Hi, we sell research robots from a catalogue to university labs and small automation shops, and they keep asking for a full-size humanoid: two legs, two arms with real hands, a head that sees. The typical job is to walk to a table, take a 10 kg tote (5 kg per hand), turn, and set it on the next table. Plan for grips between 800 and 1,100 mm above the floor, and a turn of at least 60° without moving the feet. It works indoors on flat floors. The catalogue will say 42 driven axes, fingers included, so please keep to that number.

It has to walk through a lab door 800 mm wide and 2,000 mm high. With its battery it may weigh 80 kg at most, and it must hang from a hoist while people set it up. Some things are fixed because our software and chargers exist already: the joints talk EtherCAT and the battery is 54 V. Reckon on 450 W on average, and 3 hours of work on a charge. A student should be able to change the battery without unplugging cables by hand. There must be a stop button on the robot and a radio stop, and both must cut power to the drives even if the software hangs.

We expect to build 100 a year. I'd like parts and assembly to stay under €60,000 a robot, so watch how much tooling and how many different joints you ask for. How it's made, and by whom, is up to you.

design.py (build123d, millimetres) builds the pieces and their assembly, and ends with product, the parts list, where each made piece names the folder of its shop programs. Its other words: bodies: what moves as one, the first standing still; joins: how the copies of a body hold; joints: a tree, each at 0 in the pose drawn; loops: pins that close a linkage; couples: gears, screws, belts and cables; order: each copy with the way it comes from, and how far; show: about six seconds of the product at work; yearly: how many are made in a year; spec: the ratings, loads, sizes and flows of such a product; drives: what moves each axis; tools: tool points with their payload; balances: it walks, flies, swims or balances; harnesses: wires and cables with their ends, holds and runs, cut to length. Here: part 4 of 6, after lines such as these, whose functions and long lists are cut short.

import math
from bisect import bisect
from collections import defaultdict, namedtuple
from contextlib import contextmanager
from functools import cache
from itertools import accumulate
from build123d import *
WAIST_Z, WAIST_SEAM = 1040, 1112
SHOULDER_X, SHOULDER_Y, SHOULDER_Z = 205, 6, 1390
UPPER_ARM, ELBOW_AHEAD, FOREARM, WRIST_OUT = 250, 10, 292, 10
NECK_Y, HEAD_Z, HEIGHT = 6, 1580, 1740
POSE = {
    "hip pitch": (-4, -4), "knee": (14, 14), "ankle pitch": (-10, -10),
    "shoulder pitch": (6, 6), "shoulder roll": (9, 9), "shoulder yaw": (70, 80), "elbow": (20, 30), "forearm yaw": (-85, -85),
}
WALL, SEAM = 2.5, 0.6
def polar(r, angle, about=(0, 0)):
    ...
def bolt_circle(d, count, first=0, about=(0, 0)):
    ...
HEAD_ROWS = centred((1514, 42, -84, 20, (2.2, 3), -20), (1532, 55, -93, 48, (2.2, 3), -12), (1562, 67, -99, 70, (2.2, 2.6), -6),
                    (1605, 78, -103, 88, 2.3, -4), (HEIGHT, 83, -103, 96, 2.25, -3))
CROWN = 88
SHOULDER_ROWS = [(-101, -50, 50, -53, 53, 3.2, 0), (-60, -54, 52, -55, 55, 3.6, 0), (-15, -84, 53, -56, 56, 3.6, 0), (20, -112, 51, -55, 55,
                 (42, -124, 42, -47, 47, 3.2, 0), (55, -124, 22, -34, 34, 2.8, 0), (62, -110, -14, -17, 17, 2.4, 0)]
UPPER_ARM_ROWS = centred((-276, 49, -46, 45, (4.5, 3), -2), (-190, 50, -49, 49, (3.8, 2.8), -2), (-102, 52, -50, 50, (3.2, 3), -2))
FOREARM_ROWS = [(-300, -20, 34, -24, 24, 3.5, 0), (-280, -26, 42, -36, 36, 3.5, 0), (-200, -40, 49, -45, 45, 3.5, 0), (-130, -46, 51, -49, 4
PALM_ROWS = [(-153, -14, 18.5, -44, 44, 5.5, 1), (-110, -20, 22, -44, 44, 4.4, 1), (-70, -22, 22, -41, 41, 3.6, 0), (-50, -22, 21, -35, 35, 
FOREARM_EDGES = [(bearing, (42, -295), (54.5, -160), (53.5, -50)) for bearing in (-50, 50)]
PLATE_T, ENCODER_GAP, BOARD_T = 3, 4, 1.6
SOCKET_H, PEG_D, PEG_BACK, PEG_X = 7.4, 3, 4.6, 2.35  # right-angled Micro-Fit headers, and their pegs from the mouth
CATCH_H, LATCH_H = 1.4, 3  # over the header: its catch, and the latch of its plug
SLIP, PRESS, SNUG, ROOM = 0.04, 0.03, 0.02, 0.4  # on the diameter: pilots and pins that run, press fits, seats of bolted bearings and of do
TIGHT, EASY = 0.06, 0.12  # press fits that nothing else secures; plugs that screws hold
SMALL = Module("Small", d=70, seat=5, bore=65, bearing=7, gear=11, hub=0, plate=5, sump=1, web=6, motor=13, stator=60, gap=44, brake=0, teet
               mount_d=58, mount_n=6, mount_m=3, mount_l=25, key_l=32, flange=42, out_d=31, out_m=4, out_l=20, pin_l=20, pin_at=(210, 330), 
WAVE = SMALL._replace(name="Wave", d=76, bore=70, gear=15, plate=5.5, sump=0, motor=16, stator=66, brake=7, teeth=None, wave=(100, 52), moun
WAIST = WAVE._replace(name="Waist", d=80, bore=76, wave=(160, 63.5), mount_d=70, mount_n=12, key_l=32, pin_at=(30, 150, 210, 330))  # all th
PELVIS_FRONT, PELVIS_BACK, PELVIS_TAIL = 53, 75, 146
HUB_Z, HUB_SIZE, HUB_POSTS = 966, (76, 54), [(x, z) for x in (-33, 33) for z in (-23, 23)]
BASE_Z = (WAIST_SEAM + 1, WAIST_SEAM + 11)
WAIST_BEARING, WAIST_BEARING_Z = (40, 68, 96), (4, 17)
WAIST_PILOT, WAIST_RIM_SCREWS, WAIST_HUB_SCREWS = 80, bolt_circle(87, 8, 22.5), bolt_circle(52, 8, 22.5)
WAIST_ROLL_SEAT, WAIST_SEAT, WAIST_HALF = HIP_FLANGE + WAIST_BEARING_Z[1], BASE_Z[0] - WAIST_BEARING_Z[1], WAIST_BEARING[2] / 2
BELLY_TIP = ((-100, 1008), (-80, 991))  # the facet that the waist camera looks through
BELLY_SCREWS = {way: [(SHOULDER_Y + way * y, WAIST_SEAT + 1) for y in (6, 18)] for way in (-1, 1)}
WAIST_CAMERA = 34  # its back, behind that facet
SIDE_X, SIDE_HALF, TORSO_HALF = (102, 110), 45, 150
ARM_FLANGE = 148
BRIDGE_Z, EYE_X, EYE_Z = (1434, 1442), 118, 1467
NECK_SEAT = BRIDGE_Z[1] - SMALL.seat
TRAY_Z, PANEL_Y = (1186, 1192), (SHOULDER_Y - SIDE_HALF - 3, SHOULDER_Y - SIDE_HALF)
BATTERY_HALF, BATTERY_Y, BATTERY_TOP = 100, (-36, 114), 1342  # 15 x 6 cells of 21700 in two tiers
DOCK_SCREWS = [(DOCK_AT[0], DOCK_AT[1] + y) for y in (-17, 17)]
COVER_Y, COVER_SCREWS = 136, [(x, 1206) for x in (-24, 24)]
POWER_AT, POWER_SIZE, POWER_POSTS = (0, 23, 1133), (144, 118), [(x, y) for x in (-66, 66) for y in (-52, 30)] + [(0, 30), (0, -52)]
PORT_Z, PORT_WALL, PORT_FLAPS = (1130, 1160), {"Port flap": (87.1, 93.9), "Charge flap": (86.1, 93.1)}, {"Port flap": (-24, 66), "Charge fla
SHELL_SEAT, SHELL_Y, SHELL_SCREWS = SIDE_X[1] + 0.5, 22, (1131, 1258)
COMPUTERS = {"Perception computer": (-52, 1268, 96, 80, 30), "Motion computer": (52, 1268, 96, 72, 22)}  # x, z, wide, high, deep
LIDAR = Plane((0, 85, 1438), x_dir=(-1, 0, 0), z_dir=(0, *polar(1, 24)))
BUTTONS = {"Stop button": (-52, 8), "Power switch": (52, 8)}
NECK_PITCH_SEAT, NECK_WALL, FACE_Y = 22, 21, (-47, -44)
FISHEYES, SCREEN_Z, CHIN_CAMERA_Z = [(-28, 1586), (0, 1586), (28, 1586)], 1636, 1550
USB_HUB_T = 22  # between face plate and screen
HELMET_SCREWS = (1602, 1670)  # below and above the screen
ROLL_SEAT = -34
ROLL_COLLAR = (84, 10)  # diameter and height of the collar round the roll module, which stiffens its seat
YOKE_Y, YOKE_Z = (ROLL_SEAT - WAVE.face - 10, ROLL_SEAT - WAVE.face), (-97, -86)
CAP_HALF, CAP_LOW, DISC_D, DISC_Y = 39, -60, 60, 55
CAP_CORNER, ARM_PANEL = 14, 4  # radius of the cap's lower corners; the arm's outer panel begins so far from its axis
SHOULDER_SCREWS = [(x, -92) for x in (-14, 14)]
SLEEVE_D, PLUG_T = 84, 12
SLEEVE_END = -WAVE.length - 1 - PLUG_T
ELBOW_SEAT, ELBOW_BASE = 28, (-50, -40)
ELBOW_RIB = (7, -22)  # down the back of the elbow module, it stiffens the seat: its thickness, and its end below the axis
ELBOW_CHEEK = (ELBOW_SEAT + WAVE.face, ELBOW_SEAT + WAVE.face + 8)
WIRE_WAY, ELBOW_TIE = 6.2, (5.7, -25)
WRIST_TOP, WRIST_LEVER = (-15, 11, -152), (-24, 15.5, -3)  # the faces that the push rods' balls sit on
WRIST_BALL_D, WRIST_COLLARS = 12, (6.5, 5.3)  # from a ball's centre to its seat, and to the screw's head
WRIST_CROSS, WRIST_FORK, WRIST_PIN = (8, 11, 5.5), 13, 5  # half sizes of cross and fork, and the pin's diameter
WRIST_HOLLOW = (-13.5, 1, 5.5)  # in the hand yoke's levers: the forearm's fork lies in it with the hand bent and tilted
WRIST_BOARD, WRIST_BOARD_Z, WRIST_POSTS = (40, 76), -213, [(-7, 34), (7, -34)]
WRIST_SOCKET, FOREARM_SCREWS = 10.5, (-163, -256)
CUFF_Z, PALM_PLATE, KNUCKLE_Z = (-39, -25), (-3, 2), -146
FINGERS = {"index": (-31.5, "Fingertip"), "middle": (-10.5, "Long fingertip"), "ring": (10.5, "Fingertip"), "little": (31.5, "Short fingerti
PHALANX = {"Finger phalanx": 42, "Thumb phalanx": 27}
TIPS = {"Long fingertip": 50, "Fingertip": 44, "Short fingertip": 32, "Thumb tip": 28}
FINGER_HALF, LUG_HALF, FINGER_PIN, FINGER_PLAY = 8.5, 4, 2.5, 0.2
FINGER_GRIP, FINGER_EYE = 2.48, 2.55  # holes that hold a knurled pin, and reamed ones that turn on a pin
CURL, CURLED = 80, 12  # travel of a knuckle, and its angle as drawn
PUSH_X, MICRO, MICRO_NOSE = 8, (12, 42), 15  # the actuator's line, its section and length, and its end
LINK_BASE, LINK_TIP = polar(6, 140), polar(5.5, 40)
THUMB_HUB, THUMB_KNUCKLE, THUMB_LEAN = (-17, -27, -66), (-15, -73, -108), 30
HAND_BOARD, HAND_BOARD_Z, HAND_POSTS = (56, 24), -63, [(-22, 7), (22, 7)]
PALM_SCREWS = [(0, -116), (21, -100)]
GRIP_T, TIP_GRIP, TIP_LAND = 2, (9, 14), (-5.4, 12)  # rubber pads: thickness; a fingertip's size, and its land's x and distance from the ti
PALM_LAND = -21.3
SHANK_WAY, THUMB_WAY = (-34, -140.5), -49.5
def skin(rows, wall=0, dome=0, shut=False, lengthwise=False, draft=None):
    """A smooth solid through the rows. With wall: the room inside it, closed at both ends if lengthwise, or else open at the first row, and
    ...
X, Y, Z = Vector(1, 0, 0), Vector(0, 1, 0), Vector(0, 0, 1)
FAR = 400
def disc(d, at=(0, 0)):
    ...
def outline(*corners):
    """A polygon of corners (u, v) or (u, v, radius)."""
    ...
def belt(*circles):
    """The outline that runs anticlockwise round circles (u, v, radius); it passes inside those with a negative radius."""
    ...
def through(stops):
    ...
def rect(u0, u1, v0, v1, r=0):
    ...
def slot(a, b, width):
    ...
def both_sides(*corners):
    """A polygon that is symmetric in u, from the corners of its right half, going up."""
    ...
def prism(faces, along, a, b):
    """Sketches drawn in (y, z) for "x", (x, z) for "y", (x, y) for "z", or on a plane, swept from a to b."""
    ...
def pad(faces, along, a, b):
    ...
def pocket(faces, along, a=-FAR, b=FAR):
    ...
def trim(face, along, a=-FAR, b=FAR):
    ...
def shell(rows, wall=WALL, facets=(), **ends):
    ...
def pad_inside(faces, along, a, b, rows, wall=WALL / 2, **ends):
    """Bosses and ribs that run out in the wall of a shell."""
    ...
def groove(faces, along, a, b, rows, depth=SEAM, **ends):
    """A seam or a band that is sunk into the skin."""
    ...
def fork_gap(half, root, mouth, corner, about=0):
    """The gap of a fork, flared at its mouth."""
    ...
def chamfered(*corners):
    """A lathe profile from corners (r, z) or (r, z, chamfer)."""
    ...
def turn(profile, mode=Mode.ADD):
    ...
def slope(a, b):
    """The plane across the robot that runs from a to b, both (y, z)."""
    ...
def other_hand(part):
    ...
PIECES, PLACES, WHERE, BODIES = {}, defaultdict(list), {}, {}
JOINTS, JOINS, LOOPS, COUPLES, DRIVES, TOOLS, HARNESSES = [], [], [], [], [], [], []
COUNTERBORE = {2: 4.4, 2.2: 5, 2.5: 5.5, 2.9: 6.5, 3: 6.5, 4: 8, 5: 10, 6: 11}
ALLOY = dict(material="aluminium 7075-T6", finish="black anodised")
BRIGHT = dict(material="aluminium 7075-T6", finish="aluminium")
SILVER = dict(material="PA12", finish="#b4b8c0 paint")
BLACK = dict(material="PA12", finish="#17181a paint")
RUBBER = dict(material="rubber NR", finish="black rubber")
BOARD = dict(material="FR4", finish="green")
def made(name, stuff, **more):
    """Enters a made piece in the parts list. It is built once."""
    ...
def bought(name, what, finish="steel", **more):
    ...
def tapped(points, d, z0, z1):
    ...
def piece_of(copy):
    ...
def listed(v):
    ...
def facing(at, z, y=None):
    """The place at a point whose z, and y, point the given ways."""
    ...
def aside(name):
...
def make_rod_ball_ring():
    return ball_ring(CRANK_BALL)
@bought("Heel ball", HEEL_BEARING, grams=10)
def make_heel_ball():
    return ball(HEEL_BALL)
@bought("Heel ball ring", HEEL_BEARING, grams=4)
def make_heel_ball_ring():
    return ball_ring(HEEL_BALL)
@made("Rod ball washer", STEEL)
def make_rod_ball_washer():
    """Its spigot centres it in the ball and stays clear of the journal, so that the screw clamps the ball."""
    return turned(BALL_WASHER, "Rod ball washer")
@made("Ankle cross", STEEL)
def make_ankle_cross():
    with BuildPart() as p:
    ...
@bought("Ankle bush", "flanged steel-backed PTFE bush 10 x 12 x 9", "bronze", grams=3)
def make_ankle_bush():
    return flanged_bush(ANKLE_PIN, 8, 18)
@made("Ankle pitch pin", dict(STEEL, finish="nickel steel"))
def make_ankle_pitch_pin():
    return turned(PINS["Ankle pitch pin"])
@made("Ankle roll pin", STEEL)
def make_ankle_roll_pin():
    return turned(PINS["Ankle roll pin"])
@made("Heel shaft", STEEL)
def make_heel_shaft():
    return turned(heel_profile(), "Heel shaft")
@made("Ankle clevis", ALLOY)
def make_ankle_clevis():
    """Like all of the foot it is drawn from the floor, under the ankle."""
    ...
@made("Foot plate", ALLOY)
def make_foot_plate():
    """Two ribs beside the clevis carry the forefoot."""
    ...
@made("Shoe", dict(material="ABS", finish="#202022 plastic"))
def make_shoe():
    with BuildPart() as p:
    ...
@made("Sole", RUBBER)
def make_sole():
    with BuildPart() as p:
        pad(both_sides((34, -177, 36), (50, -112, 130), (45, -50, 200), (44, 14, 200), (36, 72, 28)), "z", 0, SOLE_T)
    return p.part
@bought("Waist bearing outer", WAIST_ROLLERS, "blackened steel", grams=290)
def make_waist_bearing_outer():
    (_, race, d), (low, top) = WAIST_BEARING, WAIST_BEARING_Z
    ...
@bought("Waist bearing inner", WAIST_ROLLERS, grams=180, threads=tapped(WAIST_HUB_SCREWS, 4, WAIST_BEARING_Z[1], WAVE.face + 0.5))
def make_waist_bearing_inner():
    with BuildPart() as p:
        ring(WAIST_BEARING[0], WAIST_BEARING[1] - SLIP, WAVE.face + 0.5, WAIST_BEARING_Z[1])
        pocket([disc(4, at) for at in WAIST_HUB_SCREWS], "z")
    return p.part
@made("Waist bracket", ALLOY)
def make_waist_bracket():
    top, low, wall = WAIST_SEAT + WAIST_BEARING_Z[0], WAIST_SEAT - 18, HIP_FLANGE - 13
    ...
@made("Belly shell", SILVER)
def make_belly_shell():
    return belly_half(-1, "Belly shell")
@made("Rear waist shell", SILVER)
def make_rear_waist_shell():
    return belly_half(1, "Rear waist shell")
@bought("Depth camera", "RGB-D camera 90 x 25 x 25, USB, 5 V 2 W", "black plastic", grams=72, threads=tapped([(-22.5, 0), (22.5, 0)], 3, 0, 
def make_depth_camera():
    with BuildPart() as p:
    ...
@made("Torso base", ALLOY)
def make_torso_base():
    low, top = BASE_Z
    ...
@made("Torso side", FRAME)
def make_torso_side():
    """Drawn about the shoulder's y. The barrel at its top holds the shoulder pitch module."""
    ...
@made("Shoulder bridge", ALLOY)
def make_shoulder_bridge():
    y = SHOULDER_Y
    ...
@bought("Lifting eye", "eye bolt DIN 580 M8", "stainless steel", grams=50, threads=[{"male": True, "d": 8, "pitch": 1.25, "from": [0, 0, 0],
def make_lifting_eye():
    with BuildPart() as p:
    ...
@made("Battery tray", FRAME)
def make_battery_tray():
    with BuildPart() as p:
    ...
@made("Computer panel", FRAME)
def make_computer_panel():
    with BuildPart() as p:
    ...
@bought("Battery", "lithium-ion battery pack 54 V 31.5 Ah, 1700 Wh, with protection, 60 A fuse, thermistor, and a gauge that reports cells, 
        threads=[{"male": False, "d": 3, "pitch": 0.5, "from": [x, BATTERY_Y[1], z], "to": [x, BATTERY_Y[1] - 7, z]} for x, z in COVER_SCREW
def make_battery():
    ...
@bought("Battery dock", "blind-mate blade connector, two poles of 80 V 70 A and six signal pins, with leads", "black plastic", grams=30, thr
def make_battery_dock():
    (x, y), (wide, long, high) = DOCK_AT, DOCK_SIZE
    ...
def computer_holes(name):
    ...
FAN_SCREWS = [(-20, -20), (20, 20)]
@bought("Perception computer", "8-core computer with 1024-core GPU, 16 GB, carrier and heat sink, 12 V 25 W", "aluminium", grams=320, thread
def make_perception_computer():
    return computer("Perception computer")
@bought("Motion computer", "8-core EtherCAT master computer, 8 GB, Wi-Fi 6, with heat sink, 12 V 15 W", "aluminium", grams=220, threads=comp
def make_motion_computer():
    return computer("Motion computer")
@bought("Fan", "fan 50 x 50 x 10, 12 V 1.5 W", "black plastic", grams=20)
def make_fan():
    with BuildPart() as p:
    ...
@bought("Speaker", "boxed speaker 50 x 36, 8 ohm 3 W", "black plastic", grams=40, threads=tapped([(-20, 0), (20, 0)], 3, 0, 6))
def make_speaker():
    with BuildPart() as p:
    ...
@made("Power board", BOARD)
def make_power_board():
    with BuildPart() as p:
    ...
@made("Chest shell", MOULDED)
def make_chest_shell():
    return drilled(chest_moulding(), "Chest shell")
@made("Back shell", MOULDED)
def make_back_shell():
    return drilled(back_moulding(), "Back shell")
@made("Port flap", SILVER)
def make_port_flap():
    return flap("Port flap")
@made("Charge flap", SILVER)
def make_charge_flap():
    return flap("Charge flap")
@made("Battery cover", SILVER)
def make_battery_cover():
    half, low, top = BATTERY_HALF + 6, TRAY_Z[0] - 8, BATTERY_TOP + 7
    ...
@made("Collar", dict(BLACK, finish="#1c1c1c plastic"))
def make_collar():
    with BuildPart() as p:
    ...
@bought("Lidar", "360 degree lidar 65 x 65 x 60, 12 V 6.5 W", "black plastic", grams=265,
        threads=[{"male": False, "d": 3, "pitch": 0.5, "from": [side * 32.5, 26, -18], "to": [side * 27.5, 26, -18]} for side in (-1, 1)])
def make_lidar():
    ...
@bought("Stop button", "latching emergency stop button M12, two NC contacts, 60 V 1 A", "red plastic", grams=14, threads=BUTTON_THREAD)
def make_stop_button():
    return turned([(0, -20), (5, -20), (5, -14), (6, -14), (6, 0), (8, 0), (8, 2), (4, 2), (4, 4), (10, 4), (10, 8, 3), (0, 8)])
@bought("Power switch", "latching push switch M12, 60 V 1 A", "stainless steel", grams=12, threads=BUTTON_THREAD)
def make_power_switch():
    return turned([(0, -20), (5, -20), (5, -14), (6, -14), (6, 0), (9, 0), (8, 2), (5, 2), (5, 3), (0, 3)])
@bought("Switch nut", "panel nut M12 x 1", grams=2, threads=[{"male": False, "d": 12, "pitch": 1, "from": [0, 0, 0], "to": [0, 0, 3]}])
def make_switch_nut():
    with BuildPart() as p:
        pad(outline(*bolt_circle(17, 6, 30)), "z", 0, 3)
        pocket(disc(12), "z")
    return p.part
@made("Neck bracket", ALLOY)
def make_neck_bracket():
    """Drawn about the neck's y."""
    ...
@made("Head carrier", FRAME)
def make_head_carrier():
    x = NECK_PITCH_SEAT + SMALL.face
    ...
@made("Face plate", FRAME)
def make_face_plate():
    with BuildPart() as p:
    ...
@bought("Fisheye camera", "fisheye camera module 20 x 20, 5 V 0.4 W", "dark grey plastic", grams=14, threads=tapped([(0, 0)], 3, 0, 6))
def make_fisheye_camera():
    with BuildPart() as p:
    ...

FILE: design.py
@bought("Face screen", "curved OLED display module 116 x 56, USB, 5 V 1.5 W", "black plastic", grams=85, threads=tapped([(-14, 0), (14, 0)], 3, USB_HUB_T, USB_HUB_T + 6))
def make_face_screen():
    with BuildPart() as p:
        pad(through([(Vector(58, 18), Vector(0, 46), Vector(-58, 18)), (Vector(-55, 16), Vector(0, 42), Vector(55, 16))]), "y", -28, 28)
        pad(rect(-24, 24, -14, 14, 3), "z", USB_HUB_T, 40)
        screw_holes("Face screen")
    return p.part


@bought("USB hub", "embedded USB 3 hub, 5 Gbit/s, seven ports on JST headers, 5 V", "aluminium", grams=30)
def make_usb_hub():
    with BuildPart() as p:
        pad(rect(-24, 24, -14, 14, 3), "z", 0, USB_HUB_T)
        screw_holes("USB hub")
    return p.part


@bought("Microphone array", "USB microphone array, 50 round, 5 V", "black plastic", grams=12)
def make_microphone_array():
    return turned([(0, -5), (25, -5), (25, 0), (0, 0)])


def visor_side():
    return outline((-130, 1500), (-52, 1500), (-26, 1590, 120), (-30, 1690, 40), (-130, 1730))


def head_skin():
    shell(HEAD_ROWS, dome=CROWN)
    pocket(outline((-68, 1500), (120, 1500), (120, 1582), (0, 1547, 80), (-68, 1513)), "x")


@made("Helmet", dict(BLACK, finish="#0b0b0d paint"))
def make_helmet():
    with BuildPart() as p:
        head_skin()
        pocket(visor_side(), "x")
        for side in (-1, 1):
            for z in HELMET_SCREWS:
                pad_inside(outline(*((side * x, y) for x, y in ((42, FACE_Y[1]), (54, FACE_Y[1]), (66, -24), (99, -24), (99, -12), (42, -30)))), "z", z - 4, z + 4, HEAD_ROWS, dome=CROWN)
            lip = prism(rect(*sorted((side * 56, side * 99)), -36, -18), "z", *HELMET_SCREWS)[0]  # the visor's edge is taped to it
            add(lip.intersect(skin(HEAD_ROWS, WALL + 0.9, dome=CROWN)).solids()[0].cut(skin(HEAD_ROWS, 2 * WALL, dome=CROWN)).solids())
        groove(rect(-SEAM / 2, SEAM / 2, 20, FAR), "z", 1500, HEIGHT + 1, HEAD_ROWS, dome=CROWN)
        groove((disc(56, (0, -3)) - disc(56 - 2 * SEAM, (0, -3))).faces(), "z", HEIGHT - 20, HEIGHT + 1, HEAD_ROWS, 0.8, dome=CROWN)  # round the microphones' cap
        pad_inside([rect(x - 3, x + 3, -14, 14) for x in (-18, 18)], "z", HEIGHT - 14, HEIGHT, HEAD_ROWS, dome=CROWN)
        pocket([disc(1.5, at) for at in bolt_circle(25, 6, 0, (0, -3))], "z", HEIGHT - 10, HEIGHT + 1)
        screw_holes("Helmet")
    return p.part


@made("Visor", dict(material="resin", finish="#10121a clear"))
def make_visor():
    with BuildPart() as p:
        head_skin()
        pad_inside(rect(-60, 60, -99, -72), "z", HEAD_ROWS[0][0], HEAD_ROWS[0][0] + 2, HEAD_ROWS, dome=CROWN)
        trim(visor_side(), "x")
        pocket(slot((-30, 1522), (30, 1522), 4), "y")  # the slit under the chin camera
    return p.part


def waist_bearing(drive, seat):
    """Closes the module, and screws the bearing to the piece that holds it."""
    drive.close()
    rollers = [drive.case.has("Waist bearing outer"), drive.output.has("Waist bearing inner")]
    drive.case.step(rollers, Z * 30)
    drive.case.screws("Cap", 4, 12, [(*at, WAIST_BEARING_Z[0] + 5) for at in WAIST_RIM_SCREWS], -Z, [], seat, 5, tap_through=10 * (drive.name == "waist roll"))
    drive.inner_ring = rollers[1]


def stand_in(drive, link, thick):
    drive.pin(link)
    drive.output.screws("Cap", 4, 12, [(*at, WAIST_BEARING_Z[1] + 5) for at in WAIST_HUB_SCREWS], -Z, link, drive.inner_ring, 5, sunk=thick - 5)


def build_waist(pelvis, frame):
    up = Pos(0, 0, -WAIST_Z)
    waist = pelvis.axis("waist roll", "waist", (0, 0, WAIST_Z), -Y).at(up)
    torso = waist.axis("waist yaw", "torso", (0, 0, BASE_Z[0]), Z).at(Pos(0, 0, -BASE_Z[0]))
    roll = Drive(WAIST, "waist roll", pelvis, waist, (0, WAIST_ROLL_SEAT, WAIST_Z), -Y, -Z)
    yaw = Drive(WAVE, "waist yaw", waist, torso, (0, 0, WAIST_SEAT), Z, Y)
    roll.mount(frame)
    waist_bearing(roll, frame)
    bracket = waist.put("Waist bracket", Y * -14, Z * 120)
    stand_in(roll, bracket, 13)
    yaw.mount(bracket, Z * -28, Y * -120)
    waist_bearing(yaw, bracket)
    hub = pelvis.put("Pelvis board", Y * 80, at=facing((0, PELVIS_BACK + 4, HUB_Z), Y))
    pelvis.screws("Cap", 2.5, 6, [(x, PELVIS_BACK + 4 + BOARD_T, HUB_Z + z) for x, z in HUB_POSTS], -Y, hub, frame, BOARD_T)
    tip = waist.at(slope(*BELLY_TIP).location)
    with aside("belly") as group:
        belly = waist.put("Belly shell")
        camera = tip.put("Depth camera", Y * 50, at=facing((0, 12, WAIST_CAMERA), -Z))
        tip.screws("Button", 3, 6, [(x, 12, WAIST_CAMERA + 3) for x in (-22.5, 22.5)], -Z, belly, camera, 3)
    waist.step(group, Y * -130)
    for way, half in ((-1, belly), (1, waist.put("Rear waist shell", Y * 160))):
        for side in (-1, 1):
            waist.screws("Cap", 3, 10, [(side * (WAIST_HALF + 6), *at) for at in BELLY_SCREWS[way]], X * -side, half, bracket, 6, sunk=80)
    return torso, dict(roll=roll, yaw=yaw, waist=waist, hub=hub, camera=camera, bracket=bracket, belly=belly)


def build_torso(torso, yaw):
    parts, sides = {}, {}
    halves = {side: torso.limb(side).at(Pos(0, SHOULDER_Y, 0)) for side in (1, -1)}
    with aside("torso frame") as group:
        base = torso.put("Torso base")
        for side, half in halves.items():
            sides[side] = half.put("Torso side", Z * 30, turn_over=Z)
            half.screws("Cap", 4, 12, [(sum(SIDE_X) / 2, y, BASE_Z[1] - 5) for y in (-36, -11, 11, 36)], Z, base, sides[side], 5, sunk=5)
    torso.step(group, Z * 30)
    stand_in(yaw, base, BASE_Z[1] - BASE_Z[0])
    power = torso.put("Power board", Z * 30, Y * 150, at=Pos(*POWER_AT))
    torso.screws("Cap", 3, 8, [(x, y + POWER_AT[1], POWER_AT[2] + BOARD_T) for x, y in POWER_POSTS], -Z, power, base, BOARD_T)
    with aside("computers") as group:
        panel = torso.put("Computer panel")
        for name, (x, z, _, _, deep) in COMPUTERS.items():
            seat = torso.at(facing((x, PANEL_Y[0], z), -Y))
            parts[name] = seat.put(name, Z * 40)
            seat.screws("Button", 3, 8, [(*at, -3) for at in computer_holes(name)], Z, panel, parts[name], 3)
            parts[name + " fan"] = seat.put("Fan", Z * 20, at=Pos(0, 0, deep))
            seat.screws("Cap", 3, 16, [(*at, deep + 10) for at in FAN_SCREWS], -Z, parts[name + " fan"], parts[name], 10)
        speaker = torso.put("Speaker", Y * -30, at=facing((0, PANEL_Y[0], 1160), -Y))
        torso.screws("Button", 3, 8, [(x, PANEL_Y[1], 1160) for x in (-20, 20)], -Y, panel, speaker, 3)
    with aside("tray") as docked:
        tray, dock = torso.put("Battery tray"), torso.put("Battery dock", Z * 20)
        torso.screws("Button", 3, 12, [(*at, TRAY_Z[0]) for at in DOCK_SCREWS], Z, tray, dock, TRAY_Z[1] - TRAY_Z[0])
    torso.step(docked, Y * 150)
    bridge = torso.put("Shoulder bridge", Z * 30)
    torso.step(group, Y * -30)
    for side, half in halves.items():
        half.screws("Cap", 3, 10, [(SIDE_X[0] + 4, y, sum(TRAY_Z) / 2) for y in (-36, 0, 36)], -X, sides[side], tray, 4, sunk=4)
        half.screws("Cap", 4, 10, [(x, y, BRIDGE_Z[0] + 4) for x in (107, 132) for y in (-13, 13)], -Z, bridge, sides[side], 4, sunk=4, tap_through=9)
        half.screws("Button", 3, 8, [(sum(SIDE_X) / 2, -SIDE_HALF - 3, z) for z in (1160, 1240, 1300)], Y, panel, sides[side], 3)
        half.put("Lifting eye", Z * 20, at=Pos(EYE_X, 0, EYE_Z) * Rot(0, 0, 60))
        note_hole(bridge, half.point((EYE_X, 0, EYE_Z)), -Z, 8, 19, "tap", 16)
    return dict(parts, base=base, power=power, sides=sides, tray=tray, dock=dock, bridge=bridge, panel=panel, speaker=speaker)


def build_head(torso, bridge):
    neck = torso.axis("neck yaw", "neck", (0, NECK_Y, NECK_SEAT), Z).at(Pos(0, -NECK_Y, -NECK_SEAT))
    head = neck.axis("neck pitch", "head", (0, NECK_Y, HEAD_Z), X).at(Pos(0, -NECK_Y, -HEAD_Z))
    yaw = Drive(SMALL, "neck yaw", torso, neck, (0, NECK_Y, NECK_SEAT), Z, -Y, clock=X)
    pitch = Drive(SMALL, "neck pitch", neck, head, (NECK_PITCH_SEAT, NECK_Y, HEAD_Z), X, -Z)
    yaw.mount(bridge)
    bracket = neck.put("Neck bracket", Z * 40, at=Pos(0, NECK_Y, 0))
    yaw.carry(bracket, 8, "Flat")
    panel, buttons = torso.at(LIDAR.location), {}
    with aside("collar") as group:
        collar = torso.put("Collar")
        for name, at in BUTTONS.items():
            buttons[name] = panel.put(name, Z * 30, at=Pos(*at, 7))
            panel.put("Switch nut", Z * -14, at=Pos(*at, -5))
        lidar = panel.put("Lidar", Z * -40, Y * -90)
        for side in (-1, 1):
            panel.screws("Button", 3, 8, [(side * 36.5, 26, -18)], X * -side, collar, lidar, 4)
    torso.step(group, Z * 100, (0, 6, 6), Z * 130)
    torso.screws("Tapping", 2.9, 19, [(x, SHOULDER_Y, BRIDGE_Z[0]) for x in (-60, 60)], Z, bridge, collar, BRIDGE_Z[1] - BRIDGE_Z[0])
    pitch.mount(bracket, Z * -9, Y * -100)
    with aside("face") as face:
        plate = head.put("Face plate")
        units = {}

        def fit(name, spots, holes, length, *between):
            for x, z in spots:
                unit = head.put(name, Y * -50, at=facing((x, FACE_Y[0], z), -Y))
                head.screws("Cap" if between else "Button", 3, length, [(x + u, FACE_Y[1], z) for u in holes], -Y, [plate, *between], unit, 3 + USB_HUB_T * len(between))
                units.setdefault(name, []).append(unit)

        fit("Depth camera", [(0, CHIN_CAMERA_Z)], (-22.5, 22.5), 6)
        fit("Fisheye camera", FISHEYES, (0,), 8)
        carrier = head.put("Head carrier", Y * 30)
        head.screws("Button", 3, 8, [(NECK_PITCH_SEAT + SMALL.face + 3.5, FACE_Y[0], z) for z in (1603, 1654)], Y, plate, carrier, 3)
        units["USB hub"] = head.put("USB hub", Y * -50, at=facing((0, FACE_Y[0], SCREEN_Z), -Y))
        fit("Face screen", [(0, SCREEN_Z)], (-14, 14), 30, units["USB hub"])
    head.step(face, X * SMALL.lift, Z * 150)
    pitch.carry(carrier, 7)
    with aside("helmet") as group:
        helmet = head.put("Helmet")
        units["Microphone array"] = head.put("Microphone array", Z * -30, Y * -130, at=Pos(0, 0, HEIGHT - 14), glue=helmet)
    head.step(group, (0, 160, 75))
    head.screws("Tapping", 2.9, 9.5, [(x, FACE_Y[0], z) for x in (-48, 48) for z in HELMET_SCREWS], Y, plate, helmet, 3)
    head.put("Visor", Y * -100, glue=helmet)
    return dict(yaw=yaw, pitch=pitch, neck=neck, head=head, bracket=bracket, lidar=lidar, plate=plate, **buttons, **units)


def close_torso(torso, sides, tray):
    battery = torso.put("Battery", Y * 160)
    torso.screws("Cap", 3, 10, [(x, BATTERY_Y[1], sum(TRAY_Z) / 2) for x in (-46, 46)], -Y, battery, tray, 3)
    for piece, way in (("Chest shell", -1), ("Back shell", 1)):
        half = torso.put(piece, Y * 150 * way)
        for hand, wall in sides.items():
            torso.screws("Cap", 3, 10, [(hand * (SHELL_SEAT + WALL), SHOULDER_Y + way * SHELL_Y, z) for z in SHELL_SCREWS], X * -hand, half, wall, WALL, sunk=32, tap_through=SHELL_SEAT - SIDE_X[0])
    cover = torso.put("Battery cover", Y * 50)
    torso.screws("Cap", 3, 10, [(x, BATTERY_Y[1] + 4, z) for x, z in COVER_SCREWS], -Y, cover, battery, 4, sunk=COVER_Y - BATTERY_Y[1] - 4)
    for name in PORT_FLAPS:
        torso.put(name, Y * 20, snap=half)


# ---------------------------------------------------------------- shoulders
@made("Shoulder bracket", ALLOY)
def make_shoulder_bracket():
    foot, front = ARM_FLANGE - SHOULDER_X, ROLL_SEAT - WAVE.seat
    with BuildPart() as p:
        pad(belt((0, 0, ROLL_COLLAR[0] / 2), (foot, 25, 0), (foot, -25, 0)), "y", front, ROLL_SEAT + ROLL_COLLAR[1])
        pad(outline((front, -25), (25, -25, 6), (25, 25, 6), (front, 25)), "x", foot, foot + 16)
        module_seat(WAVE, "y", (0, 0), ROLL_SEAT, -1)
        pilot_bore("x", (0, 0), foot, 1, 16)
        pocket(slot((0, 0), (30, 0), WIRE_WAY), "x", foot + 5, foot + 16)
        screw_holes("Shoulder bracket")
    return p.part


@made("Shoulder yoke", ALLOY)
def make_shoulder_yoke():
    half = 25
    with BuildPart() as p:
        pad(belt((0, 0, half), (-half, YOKE_Z[1], 0), (half, YOKE_Z[1], 0)), "y", *YOKE_Y)
        pad(both_sides((half, YOKE_Y[0], 9), (half, 24, 5)), "z", *YOKE_Z)
        pilot_bore("y", (0, 0), YOKE_Y[1], -1, YOKE_Y[1] - YOKE_Y[0])
        pilot_bore("z", (0, 0), YOKE_Z[0], 1, 11)
        pocket(slot((0, 0), (0, -60), WIRE_WAY), "y", YOKE_Y[0], YOKE_Y[0] + 6.5)
        pocket([slot((0, -58), (0, -78), 9), *(disc(3, (x, -42)) for x in (-6, 6))], "y", *YOKE_Y)
        pocket(slot((0, 0), (0, -20), WIRE_WAY), "z", *YOKE_Z)
        screw_holes("Shoulder yoke")
    return p.part


@cache
def shoulder_skin():
    with BuildPart() as p:
        shell(SHOULDER_ROWS, shut=True)
        groove(disc(FAR), "z", -94.5, -93, SHOULDER_ROWS, 0.8, shut=True)  # sets off the band round the lower edge
        panel = lambda more: outline((17 - more, -27), (ARM_PANEL + 1 - more, -58, 60), (ARM_PANEL - more, -94), (99, -94), (99, -27))
        groove((panel(SEAM) - panel(0)).faces(), "y", -FAR, FAR, SHOULDER_ROWS, shut=True)  # the edge of the arm's outer panel, from the disc down
        pocket(outline((-43.5, 70), (-55.5, -12, 4), (-38, -24, 12), (-43, -63, 8), (-150, -68), (-150, 70)), "y")
    return p.part


def cap_room(more, corner):
    """What belongs to the cap: a band over the shoulder, and the corners beside the chest."""
    with BuildPart() as p:
        pad(outline((-99, 16 - more), (corner, 16 - more), (corner, 99), (-99, 99)), "y", -99, 99)
        pocket(disc(2 * (56.5 - more)), "y")
        pad(outline((-99, -10), (0, -10), (0, CAP_LOW - 3 * more), (99, CAP_LOW - 3 * more), (99, 99), (-99, 99)), "y", -CAP_HALF - more, CAP_HALF + more)
        hem = rect(-CAP_HALF - more, CAP_HALF + more, CAP_LOW - 3 * more, 0, CAP_CORNER)
        pocket((rect(-99, 99, -99, CAP_LOW + CAP_CORNER) - hem).faces(), "x")
    return p.part


@made("Shoulder cap left", SILVER)
def make_shoulder_cap_left():
    """It stays with the pitch link, and the arm swings round it."""
    level = Rot(0, -POSE["shoulder roll"][0], 0)
    with BuildPart() as p:
        add(shoulder_skin().moved(level))
        add(cap_room(0, -32).moved(level), mode=Mode.INTERSECT)
        pocket(rect(-60, -45, 10, 21.5), "y")  # its corners end blunt
        band = [edge for edge in p.edges() if edge.length > 100 and all(abs(abs((edge @ t).Y) - CAP_HALF) < 0.01 for t in (0, 0.5, 1))]
        chamfer(sorted(band, key=lambda edge: edge.length)[:2], 0.8)  # the band's inner edges
        saddle = (rect(-26, 26, 20, 99) - disc(WAVE.d + 0.2)).face()
        for face, y in ((rect(-53, -41, 8, 99), 25), (saddle, -16), (saddle, 6)):  # a tab for the screw, and two ribs that sit on the module
            add(prism(face, "y", y, y + 4)[0].intersect(skin(SHOULDER_ROWS, WALL / 2, shut=True).moved(level)).solids())
        screw_holes("Shoulder cap left")
    return p.part


@made("Shoulder cap right", SILVER)
def make_shoulder_cap_right():
    return other_hand(make_shoulder_cap_left())


def shoulder_panel(side, piece):
    with BuildPart() as p:
        add(shoulder_skin())
        add(cap_room(SEAM, -20), mode=Mode.SUBTRACT)
        trim(rect(-FAR, FAR, *sorted((3 + side * SEAM / 2, side * FAR))), "z")
        pad(disc(DISC_D + 3), "y", *sorted((side * (DISC_Y - 4.5), side * (DISC_Y - 1))))
        pocket(disc(DISC_D + 1.2), "y", *sorted((side * (DISC_Y - 1), side * FAR)))
        if side > 0:
            pad_inside([disc(10, at) for at in SHOULDER_SCREWS], "y", 24, 99, SHOULDER_ROWS, shut=True)
        else:
            pocket(disc(DISC_D - 6), "y", 4.5 - DISC_Y, 0)
            pad([disc(8, (x, -23)) for x in (-11, 11)], "y", 3 - DISC_Y, YOKE_Y[0])
            pocket(slot((-4.8, 0), (4.8, 0), 5), Plane(facing((39, -44.6, -86), (*polar(1, -49), 0))), -6, 6)  # sight hole, square to the wall
            pocket(rect(-25.3, 25.3, YOKE_Z[1] - 2, -60), "y", YOKE_Y[0] - 0.2, 0)  # clears the yoke's corners
        pocket(disc(4, (-32, -87)), "y")
        screw_holes(piece)
    return p.part


@made("Front shoulder shell left", SILVER)
def make_front_shoulder_shell_left():
    return shoulder_panel(-1, "Front shoulder shell left")


@made("Front shoulder shell right", SILVER)
def make_front_shoulder_shell_right():
    return other_hand(make_front_shoulder_shell_left())


@made("Rear shoulder shell left", SILVER)
def make_rear_shoulder_shell_left():
    return shoulder_panel(1, "Rear shoulder shell left")


@made("Rear shoulder shell right", SILVER)
def make_rear_shoulder_shell_right():
    return other_hand(make_rear_shoulder_shell_left())


@made("Shoulder disc", SILVER)
def make_shoulder_disc():
    with BuildPart() as p:
        turn([(0, 0), (DISC_D / 2, 0), (DISC_D / 2, 2.6, 1.5), (0, 2.6)])
        pocket(slot((-1.5, -DISC_D / 2), (1.5, -DISC_D / 2), 3), "z")  # to prise it off
    return p.part


# ---------------------------------------------------------------- upper arms and forearms
SLEEVE = chamfered((WAVE.spigot / 2, WAVE.seat), (SLEEVE_D / 2, WAVE.seat, 1), (SLEEVE_D / 2, SLEEVE_END, 0.5), ((WAVE.d + ROOM) / 2, SLEEVE_END, 0.5), ((WAVE.d + ROOM) / 2, 0), (WAVE.spigot / 2, 0, 0.4))


@made("Arm sleeve", ALLOY)
def make_arm_sleeve():
    with BuildPart() as p:
        turn(SLEEVE)
        pocket(rect(-7, 7, 30, SLEEVE_D), "z", SLEEVE_END, WAVE.z_board)  # the wires from the module's rim take their bend in it
        screw_holes("Arm sleeve")
    return p.part


def sleeve_plug(seat, notch):
    """The disc that closes a sleeve, notched for the wires and grooved for the latches of their plugs."""
    pad(disc(WAVE.d + ROOM - EASY), "z", seat + SLEEVE_END, seat + SLEEVE_END + PLUG_T)
    pocket(slot(polar(32, notch), polar(45, notch), 14), "z", seat + SLEEVE_END, seat)
    pocket(slot(polar(-24, notch), polar(30, notch), 17), "z", seat - WAVE.length - LATCH_H - 0.5, seat)


@made("Elbow bracket left", ALLOY)
def make_elbow_bracket_left():
    seat, elbow = YOKE_Z[0] - WAVE.face, (-ELBOW_AHEAD, -UPPER_ARM)
    top = seat + SLEEVE_END
    with BuildPart() as p:
        sleeve_plug(seat, 150)
        pocket(disc(36, (-6, 0)), "z")
        pad(belt((*elbow, WAVE.d / 2), (ELBOW_RIB[0] - ELBOW_AHEAD, -UPPER_ARM, WAVE.d / 2), (18, top, 0), (-18, top, 0), (-30, top - 17, -10.5)), "x", 16, ELBOW_SEAT + WAVE.seat)
        pocket([slot((side * 19.5, top - 5.5), (side * 60, top - 5.5), 11) for side in (-1, 1)], "x")
        module_seat(WAVE, "x", elbow, ELBOW_SEAT, 1)
        pocket([rect(-60, -26, -300, -210), rect(-26, 60, -300, ELBOW_RIB[1] - UPPER_ARM)], "x", 0, ELBOW_SEAT)  # the cheeks beside the module end blunt
        screw_holes("Elbow bracket left")
    return p.part


@made("Elbow bracket right", ALLOY)
def make_elbow_bracket_right():
    return other_hand(make_elbow_bracket_left())


@made("Elbow cap", BLACK)
def make_elbow_cap():
    r, room = WAVE.d / 2, LATCH_H + 0.2
    return turned([(0, room), (r - 9, room), (r - 5, 0), (r - 1, 0), (r - 8, room + 1.2), (0, room + 1.2)])


@made("Upper arm shell", SILVER)
def make_upper_arm_shell():
    with BuildPart() as p:
        shell(UPPER_ARM_ROWS)
        pad_inside([rect(-1.5, 1.5, *sorted((side * (SLEEVE_D / 2 + 0.1), side * 60))).rotate(Axis.Z, a) for a in (-50, 50) for side in (-1, 1)], "z", -160, -112, UPPER_ARM_ROWS)
        pocket(outline((-80, -170), (-8, -170, 34), (10, -272, 12), (60, -274), (60, -290), (-80, -290)), "x")
        groove(rect(-SEAM / 2, SEAM / 2, -275, -103), "y", -FAR, FAR, UPPER_ARM_ROWS)
        panel = lambda more: outline((ARM_PANEL - more, -103), (18 - more, -264 - more, 18 + more), (99, -264 - more), (99, -103))
        groove((panel(SEAM) - panel(0)).faces(), "x", -FAR, FAR, UPPER_ARM_ROWS, 0.8)  # the edge of the outer panel, down and round the hem
        pad_inside(rect(-7, 7, -186, -170), "x", -60, -SLEEVE_D / 2, UPPER_ARM_ROWS)
        screw_holes("Upper arm shell")
    return p.part


@made("Elbow yoke left", ALLOY)
def make_elbow_yoke_left():
    out, y = ELBOW_CHEEK[1], ELBOW_AHEAD
    with BuildPart() as p:
        pad(belt((0, 0, 23), (y - 43, -36, -20), (y - 23, ELBOW_BASE[0], 0), (y + 23, ELBOW_BASE[0], 0), (y + 3, -38, 20)), "x", *ELBOW_CHEEK)
        pad(belt((0, y, 23), (out, y - 23, 0), (out, y + 23, 0)), "z", *ELBOW_BASE)
        pilot_bore("x", (0, 0), ELBOW_CHEEK[0], 1, 8)
        pilot_bore("z", (0, y), ELBOW_BASE[0], 1, 10)
        pocket(slot((0, 0), (y, -44), WIRE_WAY), "x", out - 5, out)
        pocket([disc(3, at) for at in bolt_circle(12, 2, 13, ELBOW_TIE)], "x", *ELBOW_CHEEK)
        pocket(slot((0, y), (out + 5, y), WIRE_WAY), "z", ELBOW_BASE[0], ELBOW_BASE[0] + 8)
        screw_holes("Elbow yoke left")
    return p.part


@made("Elbow yoke right", ALLOY)
def make_elbow_yoke_right():
    return other_hand(make_elbow_yoke_left())


@made("Forearm spine", ALLOY)
def make_forearm_spine():
    seat, (x, half, z), end = ELBOW_BASE[0] - WAVE.face, WRIST_TOP, -FOREARM - 6
    top, out, inner = seat + SLEEVE_END, WRIST_OUT + WRIST_FORK, WRIST_OUT - WRIST_FORK
    with BuildPart() as p:
        sleeve_plug(seat, 0)
        pad(outline((out, top), (x - 7, top), (x - 7, z - 7, 6), (4, z - 7, 8.5), (4, end + 44, 20), (inner, end + 30, 10), (inner, end), (out, end)), "y", -half, half)
        for side in (-1, 1):
            pocket(rect(-FAR, FAR, end - 1, end + 36), "y", *sorted((side * 7, side * half)))
        pocket(fork_gap(WRIST_CROSS[0] + 0.1, end + 22, end, 5.5, WRIST_OUT), "y")
        bored(WRIST_PIN - 0.02, "x", (0, -FOREARM), (inner, 1), (out, -1))
        screw_holes("Forearm spine")
    return p.part


@made("Wrist board", BOARD)
def make_wrist_board():
    row = WRIST_BOARD[1] / 2 - PEG_BACK
    return plain_board(WRIST_BOARD, WRIST_POSTS, 2.7, [(WRIST_SOCKET - PEG_X, row), (WRIST_SOCKET + PEG_X, row), (-WRIST_SOCKET, -row)])


@bought("Board spacer", "nylon spacer 2.7 x 5 x 4", "white plastic", material="PA6")
def make_board_spacer():
    return make_ring(2.7, 5, 4)

@made("Forearm cover", SILVER)
def make_forearm_cover():
    with BuildPart() as p:
        shell(FOREARM_ROWS, facets=FOREARM_EDGES)
        trim(outline((16, -59, 5), (14, -200, 200), (25, -297, 6), (80, -297), (80, -59)), "y")
        pad_inside([disc(7, (0, z)) for z in FOREARM_SCREWS], "x", WRIST_OUT + WRIST_FORK, 80, FOREARM_ROWS)
        screw_holes("Forearm cover")
    return p.part


WRIST_DRIVE = "linear actuator 24 x 143 with brushless motor, ball screw, encoder, driver and ball ends, 54 V, 300 N, 750 N peak, 116 mm/s"


def ball_eye():
    add(Solid.make_cylinder(8, 4, Plane((0, -2, 0), z_dir=Y)))
    add(Solid.make_sphere((WRIST_BALL_D + SLIP) / 2).rotate(Axis.X, 90), mode=Mode.SUBTRACT)


@bought("Wrist actuator", WRIST_DRIVE, "black paint", grams=165)
def make_wrist_actuator():
    with BuildPart() as p:
        turn([(0, -12), (9, -12), (12, -15), (12, -58), (11, -58), (11, -62), (12, -62), (12, -100), (8, -108), (4.02, -108), (4.02, -32), (0, -32)])
        pad(rect(-4, 4, -2, 2), "z", -12, -6)
        for side in (-1, 1):
            pocket([disc(2.5, (x, z)) for x in (-5, 5) for z in (-70, -81, -92)], "y", *sorted((side * 9, side * FAR)))  # the sunk screws of its case
        ball_eye()
    return p.part


@bought("Wrist actuator rod", WRIST_DRIVE, grams=28)
def make_wrist_actuator_rod():
    with BuildPart() as p:
        pad(disc(8), "z", 11, 85)
        pad(rect(-3, 3, -2, 2), "z", 6, 11)
        ball_eye()
    return p.part


@bought("Wrist ball", WRIST_DRIVE, grams=6)
def make_wrist_ball():
    with BuildPart() as p:
        Sphere(WRIST_BALL_D / 2)
        Cylinder(3.25, 2 * WRIST_COLLARS[0])
        pocket(disc(WRIST_BALL_D), "z", WRIST_COLLARS[1], FAR)
        pocket(disc(4.05), "z")
    return p.part


@made("Wrist cross", dict(material="phosphor bronze", finish="bronze"))
def make_wrist_cross():
    x, y, z = WRIST_CROSS
    with BuildPart() as p:
        pad(rect(-x, x, -z, z, 1.5), "y", -y, y)
        bored(WRIST_PIN + SLIP, "y", (0, 0), (-y, 1), (y, -1))
        bored(WRIST_PIN + SLIP, "x", (0, 0), (-x, 1), (x, -1))
    return p.part


@made("Hand yoke", ALLOY)
def make_hand_yoke():
    (x, half, z), (*hollow_at, hollow_r) = WRIST_LEVER, WRIST_HOLLOW
    with BuildPart() as p:
        pad(belt((0, 0, 6), (*hollow_at, -hollow_r), (x, z, 5), (x + 5, z - 8, 6), (-13, CUFF_Z[1] + 3.2, -3.2), (-11.5, CUFF_Z[1] - 1, 1), (11.5, CUFF_Z[1] - 1, 1), (11, CUFF_Z[1] + 3.2, -3.2)), "y", -half, half)
        pocket(rect(-FAR, FAR, -WRIST_CROSS[1] - 0.1, WRIST_CROSS[1] + 0.1), "z")
        pad(disc(40), "z", *CUFF_Z)
        bored(WRIST_PIN - 0.02, "y", (0, 0), (-half, 1), (half, -1))
        pocket(disc(7, (12, 0)), "z", *CUFF_Z)  # the hand's cable
        screw_holes("Hand yoke")
    return p.part


def make_dowel(d, length):
    return turned(chamfered((0, 0), (d / 2, 0, 0.1 * d), (d / 2, length, 0.1 * d), (0, length)))


def dowel(link, d, length, middle, way, holder):
    if PIECES[piece_of(holder)].get("material") == "PA12":  # the knurl stands 0.3 over the diameter and cuts its own way
        name, entry = f"Knurled pin {d}x{length}", dict(bought=f"hinge pin {d} x {length}, knurled at one end", finish="stainless steel", material="stainless steel 304")
    else:
        name, entry = f"Dowel {d}x{length}", dict(bought=f"ISO2338 {d}x{length}")
    PIECES.setdefault(name, entry)
    return link.put(name, way * -(length + 10), at=facing(Vector(middle) - way * length / 2, way), press=holder)


# ---------------------------------------------------------------- hands
MICRO_DRIVE = "micro linear actuator 12 x 12 x 42 with coreless motor, gearbox, lead screw, encoder and driver, 12 V 0.5 A, 100 N, 150 N at stall, 12 mm/s"
STROKE_START = PUSH_X * math.tan(math.radians(CURL / 2))
MICRO_SCREW = MICRO_NOSE + 33


@bought("Finger actuator", MICRO_DRIVE, "aluminium", grams=20, threads=[{"male": False, "d": 2.5, "pitch": 0.45, "from": [PUSH_X - 6, 0, MICRO_SCREW], "to": [PUSH_X - 2, 0, MICRO_SCREW]}])
def make_finger_actuator():
    with BuildPart() as p:
        pad(rect(PUSH_X - MICRO[0] / 2, PUSH_X + MICRO[0] / 2, -MICRO[0] / 2, MICRO[0] / 2, 1.5), "z", MICRO_NOSE, MICRO_NOSE + MICRO[1])
        pocket(rect(PUSH_X - 2.02, PUSH_X + 2.02, -2.52, 2.52), "z", MICRO_NOSE, STROKE_START + 28)
        screw_holes("Finger actuator")
    return p.part


@bought("Finger actuator rod", MICRO_DRIVE, grams=3)
def make_finger_actuator_rod():
    with BuildPart() as p:
        pad(belt((0, 0, 2), (2, 28, 0), (-2, 28, 0)), "y", -2.5, 2.5)
        pocket(disc(FINGER_PIN - 0.02), "y")
    return p.part


def push_slot():
    """The radial slot that an actuator's cross pin works in."""
    return slot(polar(PUSH_X - 0.3, CURL / 2), polar(math.hypot(PUSH_X, STROKE_START) + 0.2, CURL / 2), FINGER_PIN + FINGER_PLAY)


def knuckle_lug(y, z):
    pad(rect(y - LUG_HALF, y + LUG_HALF, z - 3.5, z + 14), "x", -8, 3.5)
    pocket(slot((y, z - 8), (y, z + 7.5), 3.2), "x", -8, 3.5)


def phalanx(length):
    with BuildPart() as p:
        pad(belt((0, 0, 3.8), (-5.6, -4.6, -2.5), (-4, -12.5, 4), (0, -length, 7.5), (28.3, -12, -20), (PUSH_X, STROKE_START, 3.2)), "y", -FINGER_HALF, FINGER_HALF)
        trim(outline((-8.2, -FINGER_HALF, 4), (14, -FINGER_HALF), (14, FINGER_HALF), (-8.2, FINGER_HALF, 4)), "z")
        pocket([outline((4.5, side * 9), (9, side * 9), (9, side * 5.5)) for side in (-1, 1)], "z", -FAR, -5)
        pocket([rect(-20, 20, -12, 20), rect(-5.6, 5.6, -length, 0), rect(-20, 20, -length - 20, 9 - length)], "y", -LUG_HALF - FINGER_PLAY, LUG_HALF + FINGER_PLAY)
        pocket([disc(FINGER_EYE), disc(FINGER_GRIP, (0, -length)), push_slot()], "y")
    return p.part


@made("Finger phalanx", SILVER)
def make_finger_phalanx():
    return phalanx(PHALANX["Finger phalanx"])


@made("Thumb phalanx", SILVER)
def make_thumb_phalanx():
    return phalanx(PHALANX["Thumb phalanx"])


def fingertip(length):
    rows = [(8.6, -7.3, 7.3, -8.4, 8.4, 3.2, 0), (length, -6.4, 4.8, -7, 7, 2.6, 0)]
    with BuildPart() as p:
        add(skin(rows, dome=9).rotate(Axis.X, 180))
        pad(belt((0, 0, 4.2), (-5, -10, 0), (6, -10, 0), (*LINK_TIP, 2.6)), "y", -LUG_HALF, LUG_HALF)
        pocket(rect(-20, 20, -7, 20), "y", -1.2, 1.2)
        pocket([disc(FINGER_EYE), disc(FINGER_GRIP, LINK_TIP)], "y")
        land = TIP_LAND[1] + TIP_GRIP[1] / 2 + 0.2 - length
        pocket(rect(-20, TIP_LAND[0], -length, land if land < -10 else 0), "y")  # on the thumb it runs out at the joint
    return p.part


@made("Fingertip grip", RUBBER)
def make_fingertip_grip():
    with BuildPart() as p:
        pad(rect(-TIP_GRIP[0] / 2, TIP_GRIP[0] / 2, -TIP_GRIP[1] / 2, TIP_GRIP[1] / 2, 3.5), "z", 0, GRIP_T)
    return p.part


@made("Long fingertip", SILVER)
def make_long_fingertip():
    return fingertip(TIPS["Long fingertip"])


@made("Fingertip", SILVER)
def make_fingertip():
    return fingertip(TIPS["Fingertip"])


@made("Short fingertip", SILVER)
def make_short_fingertip():
    return fingertip(TIPS["Short fingertip"])


@made("Thumb tip", SILVER)
def make_thumb_tip():
    return fingertip(TIPS["Thumb tip"])


def link_span(length):
    return math.dist(LINK_BASE, (LINK_TIP[0], LINK_TIP[1] - length))


def curl_link(length):
    span = link_span(length)
    with BuildPart() as p:
        pad(belt((0, 0, 2.4), (-5.4, -5, -4), (-5.4, 5 - span, -4), (0, -span, 2.4), (5.4, 5 - span, -4), (5.4, -5, -4)), "z", -1, 1)
        pocket([disc(FINGER_EYE, (0, y)) for y in (0, -span)], "z")
    return p.part


@made("Finger link", dict(material="stainless steel 304", finish="stainless steel"))
def make_finger_link():
    return curl_link(PHALANX["Finger phalanx"])


@made("Thumb link", dict(material="stainless steel 304", finish="stainless steel"))
def make_thumb_link():
    return curl_link(PHALANX["Thumb phalanx"])


SWING = facing(THUMB_HUB, Y, -Z)  # the thumb swings like a finger that lies across the palm
THUMB = facing(THUMB_KNUCKLE, (0, *polar(1, 90 - THUMB_LEAN)), X)

@made("Thumb base left", SILVER)
def make_thumb_base_left():
    """Drawn from the thumb's knuckle. It carries the actuator that bends the thumb."""
    with BuildPart() as hub:
        pad(belt((0, 0, 5), (0, -22, 7), (7, -20, 5), (PUSH_X, STROKE_START, 3.2)), "y", -9.8, 9.8)
        pocket([disc(3 + FINGER_PLAY), push_slot()], "y")
    with BuildPart() as p:
        add(skin([(11, -8, 16, -10, 10, 3.6, 0), (36, -10, 18, -11.5, 11.5, 3.2, 0), (70, -8, 17.5, -11, 11, 3.2, 0)], dome=12))
        knuckle_lug(0, 0)
        add(hub.part.moved(THUMB.inverse() * SWING))
        add([fork.moved(THUMB.inverse() * SWING) for fork in prism([rect(4, 12, -11, 20), rect(-3.5, 12, 4, 20)], "y", -2.8, 2.8)], mode=Mode.SUBTRACT)
        pocket(rect(PUSH_X - MICRO[0] / 2, PUSH_X + MICRO[0] / 2 + 0.2, -6.2, 6.2, 1), "z", -10, MICRO_NOSE + MICRO[1] + 3)
        pocket([disc(FINGER_GRIP), disc(FINGER_GRIP, LINK_BASE)], "y")
        add(prism(slot((THUMB_KNUCKLE[0], THUMB_WAY), (THUMB_KNUCKLE[0], THUMB_WAY - 2), 5), "y", -53, -30)[0].moved(THUMB.inverse()), mode=Mode.SUBTRACT)  # the lead's way
        screw_holes("Thumb base left")
    return p.part


@made("Thumb base right", SILVER)
def make_thumb_base_right():
    return other_hand(make_thumb_base_left())


@made("Palm frame left", BRIGHT)
def make_palm_frame_left():
    x, y, z = THUMB_HUB
    with BuildPart() as p:
        pad(both_sides((38, KNUCKLE_Z + 12, 2), (38, -90, 20), (30, -54, 10), (14, CUFF_Z[0] - 4, 3), (14, CUFF_Z[0])), "x", *PALM_PLATE)
        pad(rect(-14, 14, CUFF_Z[0] - 10, CUFF_Z[0]), "x", -6, 5)
        pad([disc(5, (u, HAND_BOARD_Z + v)) for u, v in HAND_POSTS], "x", 0, 5)
        pad([rect(y - 4, y + 4, *sorted((z + side * 10, z + side * 14))) for side in (-1, 1)], "x", x - 3.5, 0)
        for at, _ in FINGERS.values():
            knuckle_lug(at, KNUCKLE_Z)
        pocket([disc(FINGER_PIN - 0.02, (u, v + KNUCKLE_Z)) for u, v in ((0, 0), LINK_BASE)], "y")
        pocket(disc(2.98, (x, y)), "z")
        pocket(slot((-5, -85), (5, -85), 7), "x", *PALM_PLATE)  # the thumb's leads
        screw_holes("Palm frame left")
    return p.part


@made("Palm frame right", BRIGHT)
def make_palm_frame_right():
    return other_hand(make_palm_frame_left())


def palm_grip(more=0):
    return rect(-31 - more, 31 + more, -130 - more, -96 + more, 8 + more)


def palm_shell(side, piece):
    with BuildPart() as p:
        shell(PALM_ROWS, 1.8)
        trim(rect(*sorted((PALM_PLATE[0] + 1 + side * SEAM / 2, side * FAR)), KNUCKLE_Z + (-6 if side > 0 else 13), 0), "y")
        pad_inside([disc(7.5, at) for at in PALM_SCREWS], "x", *sorted((PALM_PLATE[side > 0], side * 40)), PALM_ROWS)
        if side < 0:
            add(prism(palm_grip(1), "x", PALM_LAND, -8)[0].cut(skin(PALM_ROWS, 0.9)).solids())
            pocket(rect(-60, -13, -94, -30, 8), "x")  # the thumb swings in it
            pocket([disc(3, (-7, z)) for z in (-96, -120)], "y", 36, FAR)  # two holes in the edge of the hand
        else:
            pocket([disc(22, (y, KNUCKLE_Z - 13)) for y, _ in FINGERS.values()], "x", 8, FAR)  # scalloped over the knuckles
        screw_holes(piece)
    return p.part


@made("Hand back left", SILVER)
def make_hand_back_left():
    return palm_shell(1, "Hand back left")


@made("Hand back right", SILVER)
def make_hand_back_right():
    return other_hand(make_hand_back_left())


@made("Palm pad left", BLACK)
def make_palm_pad_left():
    return palm_shell(-1, "Palm pad left")


@made("Palm pad right", BLACK)
def make_palm_pad_right():
    return other_hand(make_palm_pad_left())


@made("Palm grip", RUBBER)
def make_palm_grip():
    with BuildPart() as p:
        pad(palm_grip(), "z", 0, GRIP_T)
        pocket([disc(COUNTERBORE[2.2], at) for at in sorted({(side * y, z) for y, z in PALM_SCREWS for side in (-1, 1)})], "z")
    return p.part


def pusher(base, name, knuckle, angle, case=Location()):
    """The actuator of a knuckle that stands at angle: its two parts, and the cross pin in its rod."""
    at = (PUSH_X, 0, PUSH_X * math.tan(math.radians(CURL / 2 - angle)))
    rod = base.joint(name + " rod", name + " rod", at, -Z, kind="slide", range=[at[2] - STROKE_START, at[2] + STROKE_START])
    pair = [base.has("Finger actuator", case, turn_over=Z), rod.has("Finger actuator rod")]
    base.step(pair, Z * 30)
    dowel(rod, FINGER_PIN, 16, (0, 0, 0), Y, pair[1])
    LOOPS.append({"between": [knuckle.name, rod.name], "type": "slot", "at": listed(rod.frame.position), "axis": listed(base.way(Y)), "along": listed(knuckle.way((PUSH_X, 0, STROKE_START)).normalized())})
    DRIVES.append({"joint": base.prefix + name, "by": pair, "rated": 0.8, "peak": 1.2, "speed": 70})
    return pair[0]


def build_digit(base, name, bone, tip, tie):
    """A finger on the bench. The link from the palm curls its tip as the knuckle bends."""
    length = PHALANX[bone]
    middle = polar(length, -90 - CURLED)
    arm, span, reach = math.hypot(*LINK_TIP), link_span(length), math.dist(middle, LINK_BASE)
    bearing = math.degrees(math.atan2(LINK_BASE[1] - middle[1], LINK_BASE[0] - middle[0]) - math.acos((arm ** 2 + reach ** 2 - span ** 2) / (2 * arm * reach)))
    end = polar(arm, bearing, middle)
    first = base.joint(name, name, (0, 0, 0), Y, CURLED, range=[-CURLED, CURL - CURLED])
    second = first.joint(name + " tip", name + " tip", (0, 0, -length), Y, math.degrees(math.atan2(LINK_TIP[1], LINK_TIP[0])) - bearing - CURLED)
    link = base.joint(name + " link", name + " link", (LINK_BASE[0], 0, LINK_BASE[1]), Y)
    second.loop(link, (LINK_TIP[0], 0, LINK_TIP[1]), Y)
    with aside(base.prefix + name) as group:
        pad_end = second.put(tip, turn_over=Z)
        link.put(tie, Z * 20, at=facing((0, 0, 0), Y, (LINK_BASE[0] - end[0], 0, LINK_BASE[1] - end[1])))
        dowel(second, FINGER_PIN, 8, (LINK_TIP[0], 0, LINK_TIP[1]), Y, pad_end)
        dowel(first, FINGER_PIN, 16, (0, 0, -length), Y, first.put(bone, (-2.4, 0, 10), Z * (length + 10), turn_over=Z))
        actuator = pusher(base, name, first, CURLED)
        second.put("Fingertip grip", X * -8, at=facing((TIP_LAND[0], 0, TIP_LAND[1] - TIPS[tip]), -X), glue=pad_end)
    return group, actuator


def build_hand(hand):
    swing, upturned = hand.at(SWING), Pos(2 * PUSH_X, 0, 0) * Rot(0, 0, 180)
    thumb = swing.joint("thumb swing", "thumb base", (0, 0, 0), Y, range=[0, CURL])
    root = thumb.at(SWING.inverse() * THUMB)
    roots = {name: hand.at(Pos(0, y, KNUCKLE_Z)) for name, (y, _) in FINGERS.items()}
    digits = {name: build_digit(roots[name], name + " finger", "Finger phalanx", tip, "Finger link") for name, (_, tip) in FINGERS.items()}
    digits["thumb"] = build_digit(root, "thumb", "Thumb phalanx", "Thumb tip", "Thumb link")
    actuators = {name: actuator for name, (_, actuator) in digits.items()}

    def fix(link, holder, actuator, sunk=0):
        link.screws("Cap", 2.5, 8, [(PALM_PLATE[0], 0, MICRO_SCREW)], X, holder, actuator, PALM_PLATE[1] - PALM_PLATE[0], sunk)

    with aside(hand.prefix + "whole thumb") as whole:
        base = root.put("Thumb base")
        root.step(digits["thumb"][0], Z * -80)
        fix(root, base, actuators["thumb"], 26)
        dowel(root, FINGER_PIN, 16, (0, 0, 0), Y, base)
        dowel(root, FINGER_PIN, 8, (LINK_BASE[0], 0, LINK_BASE[1]), Y, base)
        actuators["swing"] = pusher(swing, "thumb swing", thumb, 0, upturned)
    with aside(hand.prefix + "hand") as group:
        frame = hand.put("Palm frame")
        hand.step(whole, X * -40)
        fix(swing.at(upturned), frame, actuators["swing"])
        dowel(hand, 3, 28, THUMB_HUB, -Z, frame)
        for name in FINGERS:
            hand.step(digits[name][0], X * 30)
            fix(roots[name], frame, actuators[name])
        for u, v in ((0, 0), LINK_BASE):
            for side in (-1, 1):
                dowel(hand, FINGER_PIN, 40, (u, side * 20.1, KNUCKLE_Z + v), Y * -side, frame)
        board = hand.put("Hand board", X * 20, at=facing((5, 0, HAND_BOARD_Z), X))
        hand.screws("Cap", 2.5, 6, [(5 + BOARD_T, u, HAND_BOARD_Z + v) for u, v in HAND_POSTS], -X, board, frame, BOARD_T, tap_through=8)
        yoke = hand.put("Hand yoke", Z * 20, turn_over=Z)
        hand.screws("Cap", 4, 16, [(-0.5, y, CUFF_Z[1] - 4) for y in (-6, 6)], -Z, yoke, frame, 10, sunk=4)
        back, palm = hand.put("Hand back", X * 40), hand.put("Palm pad", X * -40)
        hand.screws("Tapping", 2.2, 16, [(PALM_PLATE[0] - 4, *at) for at in PALM_SCREWS], X, [palm, frame], back, 9, sunk=16)
        hand.put("Palm grip", X * -30, at=facing((PALM_LAND, 0, 0), -X), glue=palm)
    return group, yoke, dict(hand=hand, hand_board=board, fingers=actuators, palm=frame, thumb=root, back=back, hand_yoke=yoke)


@made("Hand board", BOARD)
def make_hand_board():
    return plain_board(HAND_BOARD, HAND_POSTS, 2.7, [(0, HAND_BOARD[1] / 2 - 4 - PEG_BACK)])


def sleeved(drive, link, end, turn_over=None, skip=None):
    """A yaw module in its sleeve, closed by the next frame; six countersunk screws stand round the joint, or five if one side is to be skipped."""
    sleeve = drive.case.put("Arm sleeve")
    drive.mount(sleeve, Z * -100)
    plug = link.put(end, Z * -30, turn_over=turn_over)
    for u, v in bolt_circle(2, 12, 15):  # a ring of vent holes round the reducer
        note_hole(sleeve, drive.case.point((u * SLEEVE_D / 2, v * SLEEVE_D / 2, WAVE.z_gear / 2)), drive.case.way((-u, -v, 0)), 4, 5, "clear")
    for u, v in bolt_circle(2, 6):
        seat = Vector(u * SLEEVE_D / 2, v * SLEEVE_D / 2, SLEEVE_END + PLUG_T / 2)
        if skip is None or drive.case.way((u, v, 0)).dot(link.way(skip)) < 0.9:
            drive.case.screws("Flat", 4, 10, [seat], (-u, -v, 0), sleeve, plug, (SLEEVE_D - WAVE.d - ROOM) / 2)
    return sleeve, plug
